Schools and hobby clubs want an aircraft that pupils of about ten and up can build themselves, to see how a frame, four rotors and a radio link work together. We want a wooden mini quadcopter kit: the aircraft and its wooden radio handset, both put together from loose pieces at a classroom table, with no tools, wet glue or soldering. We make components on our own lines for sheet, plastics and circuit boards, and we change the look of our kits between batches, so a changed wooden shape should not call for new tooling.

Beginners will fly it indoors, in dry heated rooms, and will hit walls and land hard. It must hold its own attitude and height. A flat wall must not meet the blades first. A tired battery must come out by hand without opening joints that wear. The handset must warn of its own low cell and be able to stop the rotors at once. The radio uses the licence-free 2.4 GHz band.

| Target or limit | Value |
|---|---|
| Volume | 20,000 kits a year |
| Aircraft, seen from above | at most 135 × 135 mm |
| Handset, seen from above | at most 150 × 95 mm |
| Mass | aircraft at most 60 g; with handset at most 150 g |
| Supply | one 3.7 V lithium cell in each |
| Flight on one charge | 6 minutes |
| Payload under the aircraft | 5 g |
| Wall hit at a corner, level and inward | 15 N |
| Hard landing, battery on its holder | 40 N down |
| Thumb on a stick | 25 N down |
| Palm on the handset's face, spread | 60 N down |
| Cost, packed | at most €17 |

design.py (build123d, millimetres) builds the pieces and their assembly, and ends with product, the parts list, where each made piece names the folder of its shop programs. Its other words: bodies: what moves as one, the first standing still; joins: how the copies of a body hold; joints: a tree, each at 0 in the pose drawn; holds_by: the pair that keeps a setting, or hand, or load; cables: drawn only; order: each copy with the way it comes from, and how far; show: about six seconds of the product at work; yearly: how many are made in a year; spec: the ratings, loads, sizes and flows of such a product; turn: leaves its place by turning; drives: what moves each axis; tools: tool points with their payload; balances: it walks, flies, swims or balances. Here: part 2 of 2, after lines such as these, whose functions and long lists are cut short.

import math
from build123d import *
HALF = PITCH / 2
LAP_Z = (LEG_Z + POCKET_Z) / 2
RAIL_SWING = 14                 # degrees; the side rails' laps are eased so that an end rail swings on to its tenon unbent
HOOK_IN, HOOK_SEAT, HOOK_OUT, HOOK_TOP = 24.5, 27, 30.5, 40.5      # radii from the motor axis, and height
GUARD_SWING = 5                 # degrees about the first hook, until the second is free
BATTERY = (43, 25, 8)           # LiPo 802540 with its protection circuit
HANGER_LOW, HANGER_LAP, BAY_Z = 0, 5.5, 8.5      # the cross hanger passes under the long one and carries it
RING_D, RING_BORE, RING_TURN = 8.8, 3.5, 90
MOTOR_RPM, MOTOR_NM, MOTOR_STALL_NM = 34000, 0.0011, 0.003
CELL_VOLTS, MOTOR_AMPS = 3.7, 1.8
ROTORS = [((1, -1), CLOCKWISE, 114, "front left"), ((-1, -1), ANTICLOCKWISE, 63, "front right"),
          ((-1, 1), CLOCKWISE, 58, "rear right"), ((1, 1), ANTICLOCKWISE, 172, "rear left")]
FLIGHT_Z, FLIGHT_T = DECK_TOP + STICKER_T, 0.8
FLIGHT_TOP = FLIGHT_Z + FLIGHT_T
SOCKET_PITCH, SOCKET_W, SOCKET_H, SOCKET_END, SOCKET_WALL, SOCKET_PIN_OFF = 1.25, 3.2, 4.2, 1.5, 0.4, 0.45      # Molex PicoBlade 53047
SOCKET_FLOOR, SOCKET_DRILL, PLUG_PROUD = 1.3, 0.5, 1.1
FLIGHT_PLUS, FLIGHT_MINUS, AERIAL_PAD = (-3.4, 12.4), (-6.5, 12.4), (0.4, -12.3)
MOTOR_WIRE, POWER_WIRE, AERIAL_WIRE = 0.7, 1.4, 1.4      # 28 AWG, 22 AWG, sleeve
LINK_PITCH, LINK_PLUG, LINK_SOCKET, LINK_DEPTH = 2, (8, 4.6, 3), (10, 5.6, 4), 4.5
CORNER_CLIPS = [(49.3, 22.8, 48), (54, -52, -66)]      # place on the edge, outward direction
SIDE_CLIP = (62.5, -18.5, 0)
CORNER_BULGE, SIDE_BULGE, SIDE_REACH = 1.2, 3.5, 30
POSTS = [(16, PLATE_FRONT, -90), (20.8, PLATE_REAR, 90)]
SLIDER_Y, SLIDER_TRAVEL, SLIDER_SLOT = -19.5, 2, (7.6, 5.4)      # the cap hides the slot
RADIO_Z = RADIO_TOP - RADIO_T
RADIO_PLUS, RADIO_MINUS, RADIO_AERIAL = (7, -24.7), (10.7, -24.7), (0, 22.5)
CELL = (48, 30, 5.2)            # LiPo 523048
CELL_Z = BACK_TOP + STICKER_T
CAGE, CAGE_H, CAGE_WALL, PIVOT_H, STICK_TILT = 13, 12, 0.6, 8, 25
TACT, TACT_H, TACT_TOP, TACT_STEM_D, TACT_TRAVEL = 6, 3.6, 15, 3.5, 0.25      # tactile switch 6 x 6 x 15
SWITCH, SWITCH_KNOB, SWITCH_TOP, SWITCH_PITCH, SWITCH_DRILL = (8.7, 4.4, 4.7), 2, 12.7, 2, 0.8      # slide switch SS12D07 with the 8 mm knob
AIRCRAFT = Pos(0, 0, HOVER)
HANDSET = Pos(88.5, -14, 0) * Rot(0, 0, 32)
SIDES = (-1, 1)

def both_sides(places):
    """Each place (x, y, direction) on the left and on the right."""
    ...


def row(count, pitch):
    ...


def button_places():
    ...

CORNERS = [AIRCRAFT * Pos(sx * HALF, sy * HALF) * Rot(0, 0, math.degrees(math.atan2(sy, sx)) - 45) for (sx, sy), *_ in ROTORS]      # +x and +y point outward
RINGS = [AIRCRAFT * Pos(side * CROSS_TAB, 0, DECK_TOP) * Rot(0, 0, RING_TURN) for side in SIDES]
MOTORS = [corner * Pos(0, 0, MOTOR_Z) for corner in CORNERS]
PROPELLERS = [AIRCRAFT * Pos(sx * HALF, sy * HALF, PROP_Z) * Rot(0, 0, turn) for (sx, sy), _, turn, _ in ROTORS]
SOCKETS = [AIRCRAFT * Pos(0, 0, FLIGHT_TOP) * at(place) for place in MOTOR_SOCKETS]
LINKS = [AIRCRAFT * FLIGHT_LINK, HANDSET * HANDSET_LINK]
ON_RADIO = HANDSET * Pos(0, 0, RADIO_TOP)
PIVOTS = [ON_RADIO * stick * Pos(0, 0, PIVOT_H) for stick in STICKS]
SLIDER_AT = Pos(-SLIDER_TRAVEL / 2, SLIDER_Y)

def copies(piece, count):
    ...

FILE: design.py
def point(place, x=0, y=0, z=0):
    return [round(v, 3) for v in (place * Pos(x, y, z)).position]


def way(place, x=0, y=0, z=0):
    return [round(v, 5) for v in (place * Pos(x, y, z)).position - place.position]


def lead(d, colour, start, leaves, between, end, arrives):
    through = [["frame", start, leaves], *(["frame", p] for p in between), ["frame", end, arrives]]
    return {"d": d, "finish": f"{colour} plastic", "through": through}


def beside(place, route, shift):
    """The points of a route, moved level and square to it, for one wire of a pair."""
    moved = []
    for k, (x, y, z) in enumerate(route):
        (ax, ay, _), (bx, by, _) = route[max(k - 1, 0)], route[min(k + 1, len(route) - 1)]
        run = math.hypot(bx - ax, by - ay)
        moved.append(point(place, x - shift * (by - ay) / run, y + shift * (bx - ax) / run, z))
    return moved


UP, DOWN = [0, 0, 1], [0, 0, -1]
MOTOR_ROUTES = [[(25.5, -25.5, 12.5), (23.5, -17, 16), (22, -9, 27), (16.5, -5, 34.5)],
                [(-25.5, -25.5, 12.5), (-23, -17, 15), (-22.5, -9, 26), (-17.5, -5.5, 35)],
                [(-25.5, 25.5, 12.5), (-21.5, 18, 14), (-19, 9, 27), (-15.5, 2.5, 35.5)],
                [(25.5, 25.5, 12.5), (19.5, 19, 17), (15.5, 13, 28), (12.5, 6.5, 36)]]
LEAD_EXITS = [(-1.65, -2.45), (-2.45, -1.65)]      # on the end cap, between the two rails; the two diagonals take plus on opposite brushes
motor_leads = [lead(MOTOR_WIRE, colour, point(motor, *exit_at), DOWN, beside(AIRCRAFT, route, shift), point(seat, x, 0, SOCKET_H + PLUG_PROUD - 0.5), DOWN)
               for motor, seat, route, colours, (_, hand, *_) in zip(MOTORS, SOCKETS, MOTOR_ROUTES, [("red", "blue"), ("white", "black")] * 2, ROTORS)
               for colour, exit_at, shift, x in zip(colours, LEAD_EXITS[::-hand], row(2, 0.8 * hand), row(2, SOCKET_PITCH))]


def link_leads(link, place, pads, pad_z, pad_way, socket_route, tabs, tab_way, plug_route):
    """Red and black from a board's pads to the socket, and from a cell's tabs to the plug."""
    leads = []
    for colour, pad, tab, y in zip(("red", "black"), pads, tabs, row(2, -LINK_PITCH)):
        leads.append(lead(POWER_WIRE, colour, point(link, LINK_SOCKET[0], y), way(link, 1), beside(place, socket_route, 0.8 * y), point(place, *pad, pad_z), pad_way))
        leads.append(lead(POWER_WIRE, colour, point(link, LINK_DEPTH - LINK_PLUG[0], y), way(link, -1), beside(place, plug_route, -0.8 * y), point(place, *tab), way(place, *tab_way)))
    return leads


flight_leads = link_leads(LINKS[0], AIRCRAFT, (FLIGHT_PLUS, FLIGHT_MINUS), FLIGHT_Z, [0.6, -0.5, 0.6],
                          [(0.5, 47, 14.5), (1.5, 43, 17), (-7, 37.5, 20), (-11, 35.5, 16.5), (-12, 29, 14), (-10.5, 20.5, 18)],
                          [(-x, BATTERY[1] / 2, BAY_Z + BATTERY[2] / 2) for x in (15, 17)], (0, -1), [(-23, 38, 5), (-20, 31.5, 5), (-16, 18, 11.5)])
handset_leads = link_leads(LINKS[1], HANDSET, (RADIO_PLUS, RADIO_MINUS), RADIO_Z, UP, [(15, -41.5, 12), (13.5, -33, 9.5), (11, -27.5, 11)],
                           [(-x, -CELL[1] / 2, CELL_Z + CELL[2] / 2) for x in (4, 6)], (0, 1), [(-9.5, -51, 12), (-14.5, -46.5, 12), (-14, -37.5, 12), (-6.5, -25, 11.5)])
aerials = [lead(AERIAL_WIRE, "#c9c6bd", point(AIRCRAFT, *AERIAL_PAD, FLIGHT_TOP), UP, [point(AIRCRAFT, -2, -17.5, 32.5), point(AIRCRAFT, -4.8, -29, 30)], point(AIRCRAFT, -4.6, -40, 28), [0, -1, -0.2]),
           lead(MOTOR_WIRE, "white", point(ON_RADIO, *RADIO_AERIAL), UP, [point(ON_RADIO, -3.5, 21, 4)], point(ON_RADIO, -28, 20, 4), way(HANDSET, -1))]

MOTOR = "coreless DC motor 716, 3.7 V 1.8 A, 1 mm shaft, with leads"
STICK = "two-axis joystick module, 2 x 10k potentiometers, spring centred"
BUTTON = "tactile switch 6 x 6 x 15, 12 V 50 mA"
POWER_SWITCH = "slide switch SS12D07, 30 V 0.3 A"
RED, WHITE, ORANGE, IVORY, TAN = "#d8322a plastic", "#ecedee plastic", "#ff5a24 plastic", "#e4dfd0 plastic", "MDF"
WOODWORK = ["Side rail", "End rail", "Deck", "Long hanger", "Cross hanger", "Lock ring", "Guard", "Collar", "Foot", "Back plate", "Face plate", "Corner clip", "Side clip", "Board post"]

# The pieces that meet at each corner, in the order of ROTORS
SIDE_RAIL_AT = [f"Side rail-{1 + (sx > 0)}" for (sx, sy), *_ in ROTORS]
END_RAIL_AT = [f"End rail-{1 + (sy > 0)}" for (sx, sy), *_ in ROTORS]
HOOKS_AT = [(side, end)[::-sx * sy] for side, end, ((sx, sy), *_) in zip(SIDE_RAIL_AT, END_RAIL_AT, ROTORS)]      # in the order in which the guard goes on
PROPELLER_AT = ["Propeller A-1", "Propeller B-1", "Propeller A-2", "Propeller B-2"]
SOCKET_AT = ["Red socket-1", "White socket-1", "Red socket-2", "White socket-2"]
PLUG_AT = [name.replace("socket", "plug") for name in SOCKET_AT]
ROTOR_NAMES = [f"{name} rotor" for *_, name in ROTORS]
STICK_AXES = [("left", "throttle", "yaw"), ("right", "roll", "pitch")]
CLIPS = list(zip([*copies("Corner clip", 4), *copies("Side clip", 2)], both_sides([*CORNER_CLIPS, SIDE_CLIP])))
BOARD_POSTS = list(zip(copies("Board post", 4), both_sides(POSTS)))
SOLDERED = [*copies("Stick cage", 2), *copies("Button body", 8), "Switch body-1", "Lamp-1", "Beeper-1"]


def motor_parts(k):
    return [*(f"Motor {part}-{k + 1}" for part in ("can", "magnet", "end cap", "shaft", "winding")), f"Motor bush-{2 * k + 1}", f"Motor bush-{2 * k + 2}"]


def put(names, direction=UP, travel=30):
    return {"put": names, "from": direction, "travel": travel}


def slid_in(name, place):
    return put([name], way(HANDSET * place, 1), SIDE_REACH + 5)


def swung_in(name, side):
    """An end rail is pushed up into the laps leaning outward, and then swung upright on to its tenon."""
    lean = math.radians(RAIL_SWING)
    return {**put([name], [0, -side * math.sin(lean), -math.cos(lean)], 45), "turn": {"at": point(AIRCRAFT, 0, side * HALF, LAP_Z), "axis": [-side, 0, 0], "angle": RAIL_SWING}}


def hooked_on(name, corner):
    """A guard is slid on to one hook, and swung about it on to the other."""
    return {**put([name], way(corner, 1)), "turn": {"at": point(corner, HOOK_SEAT), "axis": DOWN, "angle": GUARD_SWING}}


def flight(commands, turns=3, seconds=0.8):
    angles, at_rest, steps = dict.fromkeys(ROTOR_NAMES, 0), {name: 0 for command in commands for name in command}, []
    for command in commands:
        throttle, pitch, roll, yaw = (command.get(name, 0) / STICK_TILT for name in ("throttle", "pitch", "roll", "yaw"))
        for name, ((sx, sy), hand, *_) in zip(ROTOR_NAMES, ROTORS):
            angles[name] += 360 * (turns + throttle - sy * pitch + sx * roll + hand * yaw)
        steps.append({"move": {**at_rest, **command, **angles}, "seconds": seconds, "steady": True})
    return steps


product = {
    "name": "Slot-together wooden mini quadcopter with handset",
    "yearly": 20000,
    "pieces": {
        **{name: {"folder": name.lower().replace(" ", "_"), "material": "MDF", "finish": TAN} for name in WOODWORK},
        "Landing pad": {"folder": "landing_pad", "material": "foam", "finish": "black foam"},
        "Sticker": {"folder": "sticker", "material": "foam", "finish": "black foam"},
        "Propeller A": {"folder": "propeller_a", "material": "PP", "finish": WHITE},
        "Propeller B": {"folder": "propeller_b", "material": "PP", "finish": WHITE},
        "Stick cap": {"folder": "stick_cap", "material": "ABS", "finish": ORANGE},
        "Slider cap": {"folder": "slider_cap", "material": "ABS", "finish": ORANGE},
        "Flight board": {"folder": "flight_board", "material": "FR4", "finish": "#17724e plastic"},
        "Handset board": {"folder": "handset_board", "material": "FR4", "finish": "#17724e plastic"},
        "Motor can": {"bought": MOTOR, "material": "steel", "finish": "nickel", "grams": 1.1},
        "Motor magnet": {"bought": MOTOR, "material": "steel", "finish": "nickel", "grams": 1.2},
        "Motor bush": {"bought": MOTOR, "material": "sintered bronze", "finish": "bronze", "grams": 0.02},
        "Motor end cap": {"bought": MOTOR, "material": "PA6", "finish": WHITE, "grams": 0.3},
        "Motor shaft": {"bought": MOTOR, "material": "stainless steel 420", "finish": "steel", "grams": 0.13},
        "Motor winding": {"bought": MOTOR, "material": "copper", "finish": "copper", "grams": 0.5},
        "Red socket": {"bought": "upright header 1.25 mm, 2 ways, red", "material": "PA6", "finish": RED, "grams": 0.06},
        "White socket": {"bought": "upright header 1.25 mm, 2 ways, white", "material": "PA6", "finish": IVORY, "grams": 0.06},
        "Spare socket": {"bought": "upright header 1.25 mm, 3 ways", "material": "PA6", "finish": "#d6c9a0 plastic", "grams": 0.08},
        "Red plug": {"bought": "crimp plug 1.25 mm, 2 ways, red", "material": "PA6", "finish": RED, "grams": 0.05},
        "White plug": {"bought": "crimp plug 1.25 mm, 2 ways, white", "material": "PA6", "finish": WHITE, "grams": 0.05},
        "Battery socket": {"bought": "in-line socket BT2.0, 2 ways, 9 A, on 22 AWG leads", "material": "PA6", "finish": WHITE, "grams": 1},
        "Battery plug": {"bought": "in-line plug BT2.0, 2 ways, 9 A, on 22 AWG leads", "material": "PA6", "finish": WHITE, "grams": 0.8},
        "Flight battery": {"bought": "LiPo battery 802540, 3.7 V 600 mAh 25C, with protection circuit and thermistor", "finish": "aluminium", "grams": 16},
        "Handset cell": {"bought": "LiPo battery 523048, 3.7 V 500 mAh, with protection circuit and thermistor", "finish": "#6fae3c plastic", "grams": 12},
        "Stick cage": {"bought": STICK, "material": "steel", "finish": "steel", "grams": 3.6},
        "Stick yoke": {"bought": STICK, "material": "acetal (POM)", "finish": "black plastic", "grams": 0.3},
        "Stick lever": {"bought": STICK, "material": "steel", "finish": "steel", "grams": 0.7},
        "Button body": {"bought": BUTTON, "material": "PA6", "finish": "black plastic", "grams": 0.25},
        "Button stem": {"bought": BUTTON, "material": "PA6", "finish": "#b3201f plastic", "grams": 0.11},
        "Switch body": {"bought": POWER_SWITCH, "material": "steel", "finish": "steel", "grams": 0.45},
        "Switch knob": {"bought": POWER_SWITCH, "material": "acetal (POM)", "finish": "black plastic", "grams": 0.08},
        "Lamp": {"bought": "LED 3 mm red, 2 V 20 mA, on a spacer", "finish": "#b3101c plastic", "grams": 0.2},
        "Beeper": {"bought": "magnetic buzzer 9 x 5.5, 3 V 80 mA, 16 ohm, 2.7 kHz", "finish": "black plastic", "grams": 0.7},
    },
    "bodies": {
        "frame": [],
        **{name: [f"Motor shaft-{k + 1}", f"Motor winding-{k + 1}", PROPELLER_AT[k]] for k, name in enumerate(ROTOR_NAMES)},
        **{f"{side} yoke": [f"Stick yoke-{k + 1}"] for k, (side, *_) in enumerate(STICK_AXES)},
        **{f"{side} stick": [f"Stick lever-{k + 1}", f"Stick cap-{k + 1}"] for k, (side, *_) in enumerate(STICK_AXES)},
        **{f"button {k + 1}": [stem] for k, stem in enumerate(copies("Button stem", 8))},
        "slider": ["Switch knob-1", "Slider cap-1"],
    },
    "joins": [
        *([side, end, "press"] for side, end in zip(SIDE_RAIL_AT, END_RAIL_AT)),
        *(["Deck-1", name, "press"] for name in [*copies("Side rail", 2), *copies("End rail", 2), "Long hanger-1"]),
        *([name, "Cross hanger-1", "press"] for name in copies("Lock ring", 2)),
        *([f"Motor can-{k + 1}", f"Collar-{k + 1}", "press"] for k in range(4)),
        *([f"{piece}-{k + 1}", rails[k], "press"] for piece in ("Foot", "Collar") for rails in (SIDE_RAIL_AT, END_RAIL_AT) for k in range(4)),
        *([name, hook, how] for name, hooks in zip(copies("Guard", 4), HOOKS_AT) for hook, how in zip(hooks, ("press", "snap"))),
        # Every "glue" is the foam's own peel-off adhesive
        *([f"Landing pad-{k + 1}", f"Foot-{k + 1}", "glue"] for k in range(4)),
        *([name, f"Motor shaft-{k + 1}", "press"] for k, name in enumerate(PROPELLER_AT)),
        ["Sticker-1", "Deck-1", "glue"], ["Flight board-1", "Sticker-1", "glue"],
        *([name, "Flight board-1", "solder"] for name in [*SOCKET_AT, "Spare socket-1"]),
        # Plugs hold by their sprung contacts and friction locks, and pull out by hand
        *([plug, seat, "press"] for plug, seat in zip([*PLUG_AT, *copies("Battery plug", 2)], [*SOCKET_AT, *copies("Battery socket", 2)])),
        *([name, plate, "press"] for name, _ in CLIPS + BOARD_POSTS for plate in ("Back plate-1", "Face plate-1")),
        ["Sticker-2", "Back plate-1", "glue"], ["Handset cell-1", "Sticker-2", "glue"],
        *([name, "Handset board-1", "solder"] for name in SOLDERED),
        *([f"Stick cap-{k}", f"Stick lever-{k}", "press"] for k in (1, 2)),
        ["Slider cap-1", "Switch knob-1", "press"],
    ],
    "joints": [
        *({"name": name, "type": "hinge", "on": "frame", "moves": name, "at": point(place), "axis": [0, 0, hand]} for name, place, (_, hand, *_) in zip(ROTOR_NAMES, PROPELLERS, ROTORS)),
        # Sticks and buttons don't stay set: springs inside the bought units return them, and the slide switch has its own detent
        *({"name": outer, "type": "hinge", "on": "frame", "moves": f"{side} yoke", "at": point(pivot), "axis": way(pivot, 0, 1), "range": [-STICK_TILT, STICK_TILT],
           "holds_by": [f"Stick cage-{k + 1}", f"Stick yoke-{k + 1}"]} for k, (pivot, (side, outer, _)) in enumerate(zip(PIVOTS, STICK_AXES))),
        *({"name": inner, "type": "hinge", "on": f"{side} yoke", "moves": f"{side} stick", "at": point(pivot), "axis": way(pivot, 1), "range": [-STICK_TILT, STICK_TILT],
           "holds_by": [f"Stick yoke-{k + 1}", f"Stick lever-{k + 1}"]} for k, (pivot, (side, _, inner)) in enumerate(zip(PIVOTS, STICK_AXES))),
        *({"name": f"button {k + 1}", "type": "slide", "on": "frame", "moves": f"button {k + 1}", "at": point(ON_RADIO, x, y, TACT_H), "axis": DOWN, "range": [0, TACT_TRAVEL],
           "holds_by": [f"Button body-{k + 1}", f"Button stem-{k + 1}"]} for k, (x, y) in enumerate(button_places())),
        {"name": "power", "type": "slide", "on": "frame", "moves": "slider", "at": point(ON_RADIO * SLIDER_AT, z=SWITCH[2]), "axis": way(HANDSET, 1), "range": [0, SLIDER_TRAVEL],
         "holds_by": ["Switch body-1", "Switch knob-1"]},
    ],
    "drives": [{"joint": name, "by": [f"Motor can-{k + 1}", f"Motor shaft-{k + 1}"], "rated": MOTOR_NM, "peak": MOTOR_STALL_NM, "speed": MOTOR_RPM * 6, "brake": False} for k, name in enumerate(ROTOR_NAMES)],
    "tools": [{"on": "Cross hanger-1", "at": point(AIRCRAFT, z=HANGER_LOW), "payload_kg": 0.005}],
    "balances": True,
    # Aircraft rails: VBAT, 3.7 V, from the flight battery by the in-line plug and 22 AWG leads to J1; pulling that plug isolates it.
    #   It gives 3.7 A in hover, and 5.6 A at full throttle, when it sags to 3.2 V and the rotors lift 0.83 N at 29 000 rpm; four stalled motors would take 11.4 A of the battery's 15.
    #   +3V0, 3.0 V, 20 mA, from regulator U4, for controller U1, gyroscope U2 and barometer U3, all on the flight board.
    # Motors, 0.9 A each in hover, 1.4 A at full throttle and 3.6 A stalled, from VBAT on 28 AWG, by transistors rated 5 A: front left by Q1 and socket J2, red and blue leads;
    #   front right by Q2 and J3, white and black; rear right by Q3 and J4, red and blue; rear left by Q4 and J5, white and black. Shunts R9 and R10 sense a stalled rotor.
    # Handset rails: VBAT, 3.7 V, 20 mA, from its cell by the in-line plug to J1 and the slide switch; behind the switch, 75 mA more while Q1 sounds the beeper,
    #   and detector U3, which warns the controller at 3.4 V; +3V0 from regulator U2, for controller, sticks, buttons and lamp.
    # There are no brakes or encoders. Button 1, a lost radio link or a stalled rotor turns the flight board's Q1 to Q4 off through the firmware, which is not written here
    "cables": [*motor_leads, *flight_leads, *handset_leads, *aerials],
    "order": [
        {"group": "aircraft", "steps": [
            {"put": ["Deck-1"]},
            put(["Side rail-1"], [-1, 0, 0]), put(["Side rail-2"], [1, 0, 0]),
            *(swung_in(name, side) for name, side in zip(copies("End rail", 2), SIDES)),
            put(copies("Foot", 4), DOWN), put(copies("Landing pad", 4), DOWN),
            *(put(motor_parts(k)) for k in range(4)),
            put(copies("Collar", 4)),
            put(["Long hanger-1"], DOWN), put(["Flight battery-1"], [-1, 0, 0], 60), put(["Cross hanger-1"], DOWN),
            *({**put([name]), "turn": {"at": point(place), "axis": UP, "angle": RING_TURN}} for name, place in zip(copies("Lock ring", 2), RINGS)),
            {"group": "flight board", "steps": [{"put": ["Flight board-1"]}, put([*SOCKET_AT, "Spare socket-1"])]},
            put(["Sticker-1"]), put(["@flight board"]), put(PLUG_AT), put(PROPELLER_AT),
            *(hooked_on(name, corner) for name, corner in zip(copies("Guard", 4), CORNERS)),
            put(["Battery socket-1"], [0, 1, 0]), put(["Battery plug-1"], way(LINKS[0], -1), 8)]},
        {"group": "handset", "steps": [
            {"put": ["Back plate-1"]}, put(["Sticker-2"]), put(["Handset cell-1"]),
            *(slid_in(*post_at) for post_at in BOARD_POSTS[:2]),
            {"group": "handset board", "steps": [
                {"put": ["Handset board-1"]},
                *(put([f"Stick {part}-{k}" for part in ("cage", "yoke", "lever")]) for k in (1, 2)),
                *(put([f"Button body-{k + 1}", f"Button stem-{k + 1}"]) for k in range(8)),
                put(["Switch body-1", "Switch knob-1"]), put(["Lamp-1", "Beeper-1"])]},
            put(["@handset board"], way(HANDSET, 0, 1), 60),
            *(slid_in(*post_at) for post_at in BOARD_POSTS[2:]),
            put(["Face plate-1"]),
            *(slid_in(*clip_at) for clip_at in CLIPS),
            put([*copies("Stick cap", 2), "Slider cap-1"]),
            put(["Battery socket-2"], way(HANDSET, 0, -1)), put(["Battery plug-2"], way(LINKS[1], -1), 8)]},
        {"put": ["@handset"]}, put(["@aircraft"], travel=50),
    ],
    "show": [{"move": {"power": SLIDER_TRAVEL}, "seconds": 0.3}, {"light": True, "seconds": 0.1},
             *flight([{"button 4": TACT_TRAVEL}, {"throttle": STICK_TILT}, {"pitch": -STICK_TILT}, {"roll": STICK_TILT}, {"yaw": -STICK_TILT}, {"throttle": -STICK_TILT}, {}])],
    "spec": {"grams": 132, "volts": CELL_VOLTS, "watts": 15, "run_hours": 0.1,
             "loads": [{"on": "Guard-1", "newtons": 15, "way": [-0.7, 0.7, 0]}, {"on": "Stick cap-1", "newtons": 25, "way": DOWN}, {"on": "Face plate-1", "newtons": 60, "way": DOWN},
                       {"on": "Flight battery-1", "newtons": 40, "way": DOWN}]},
}
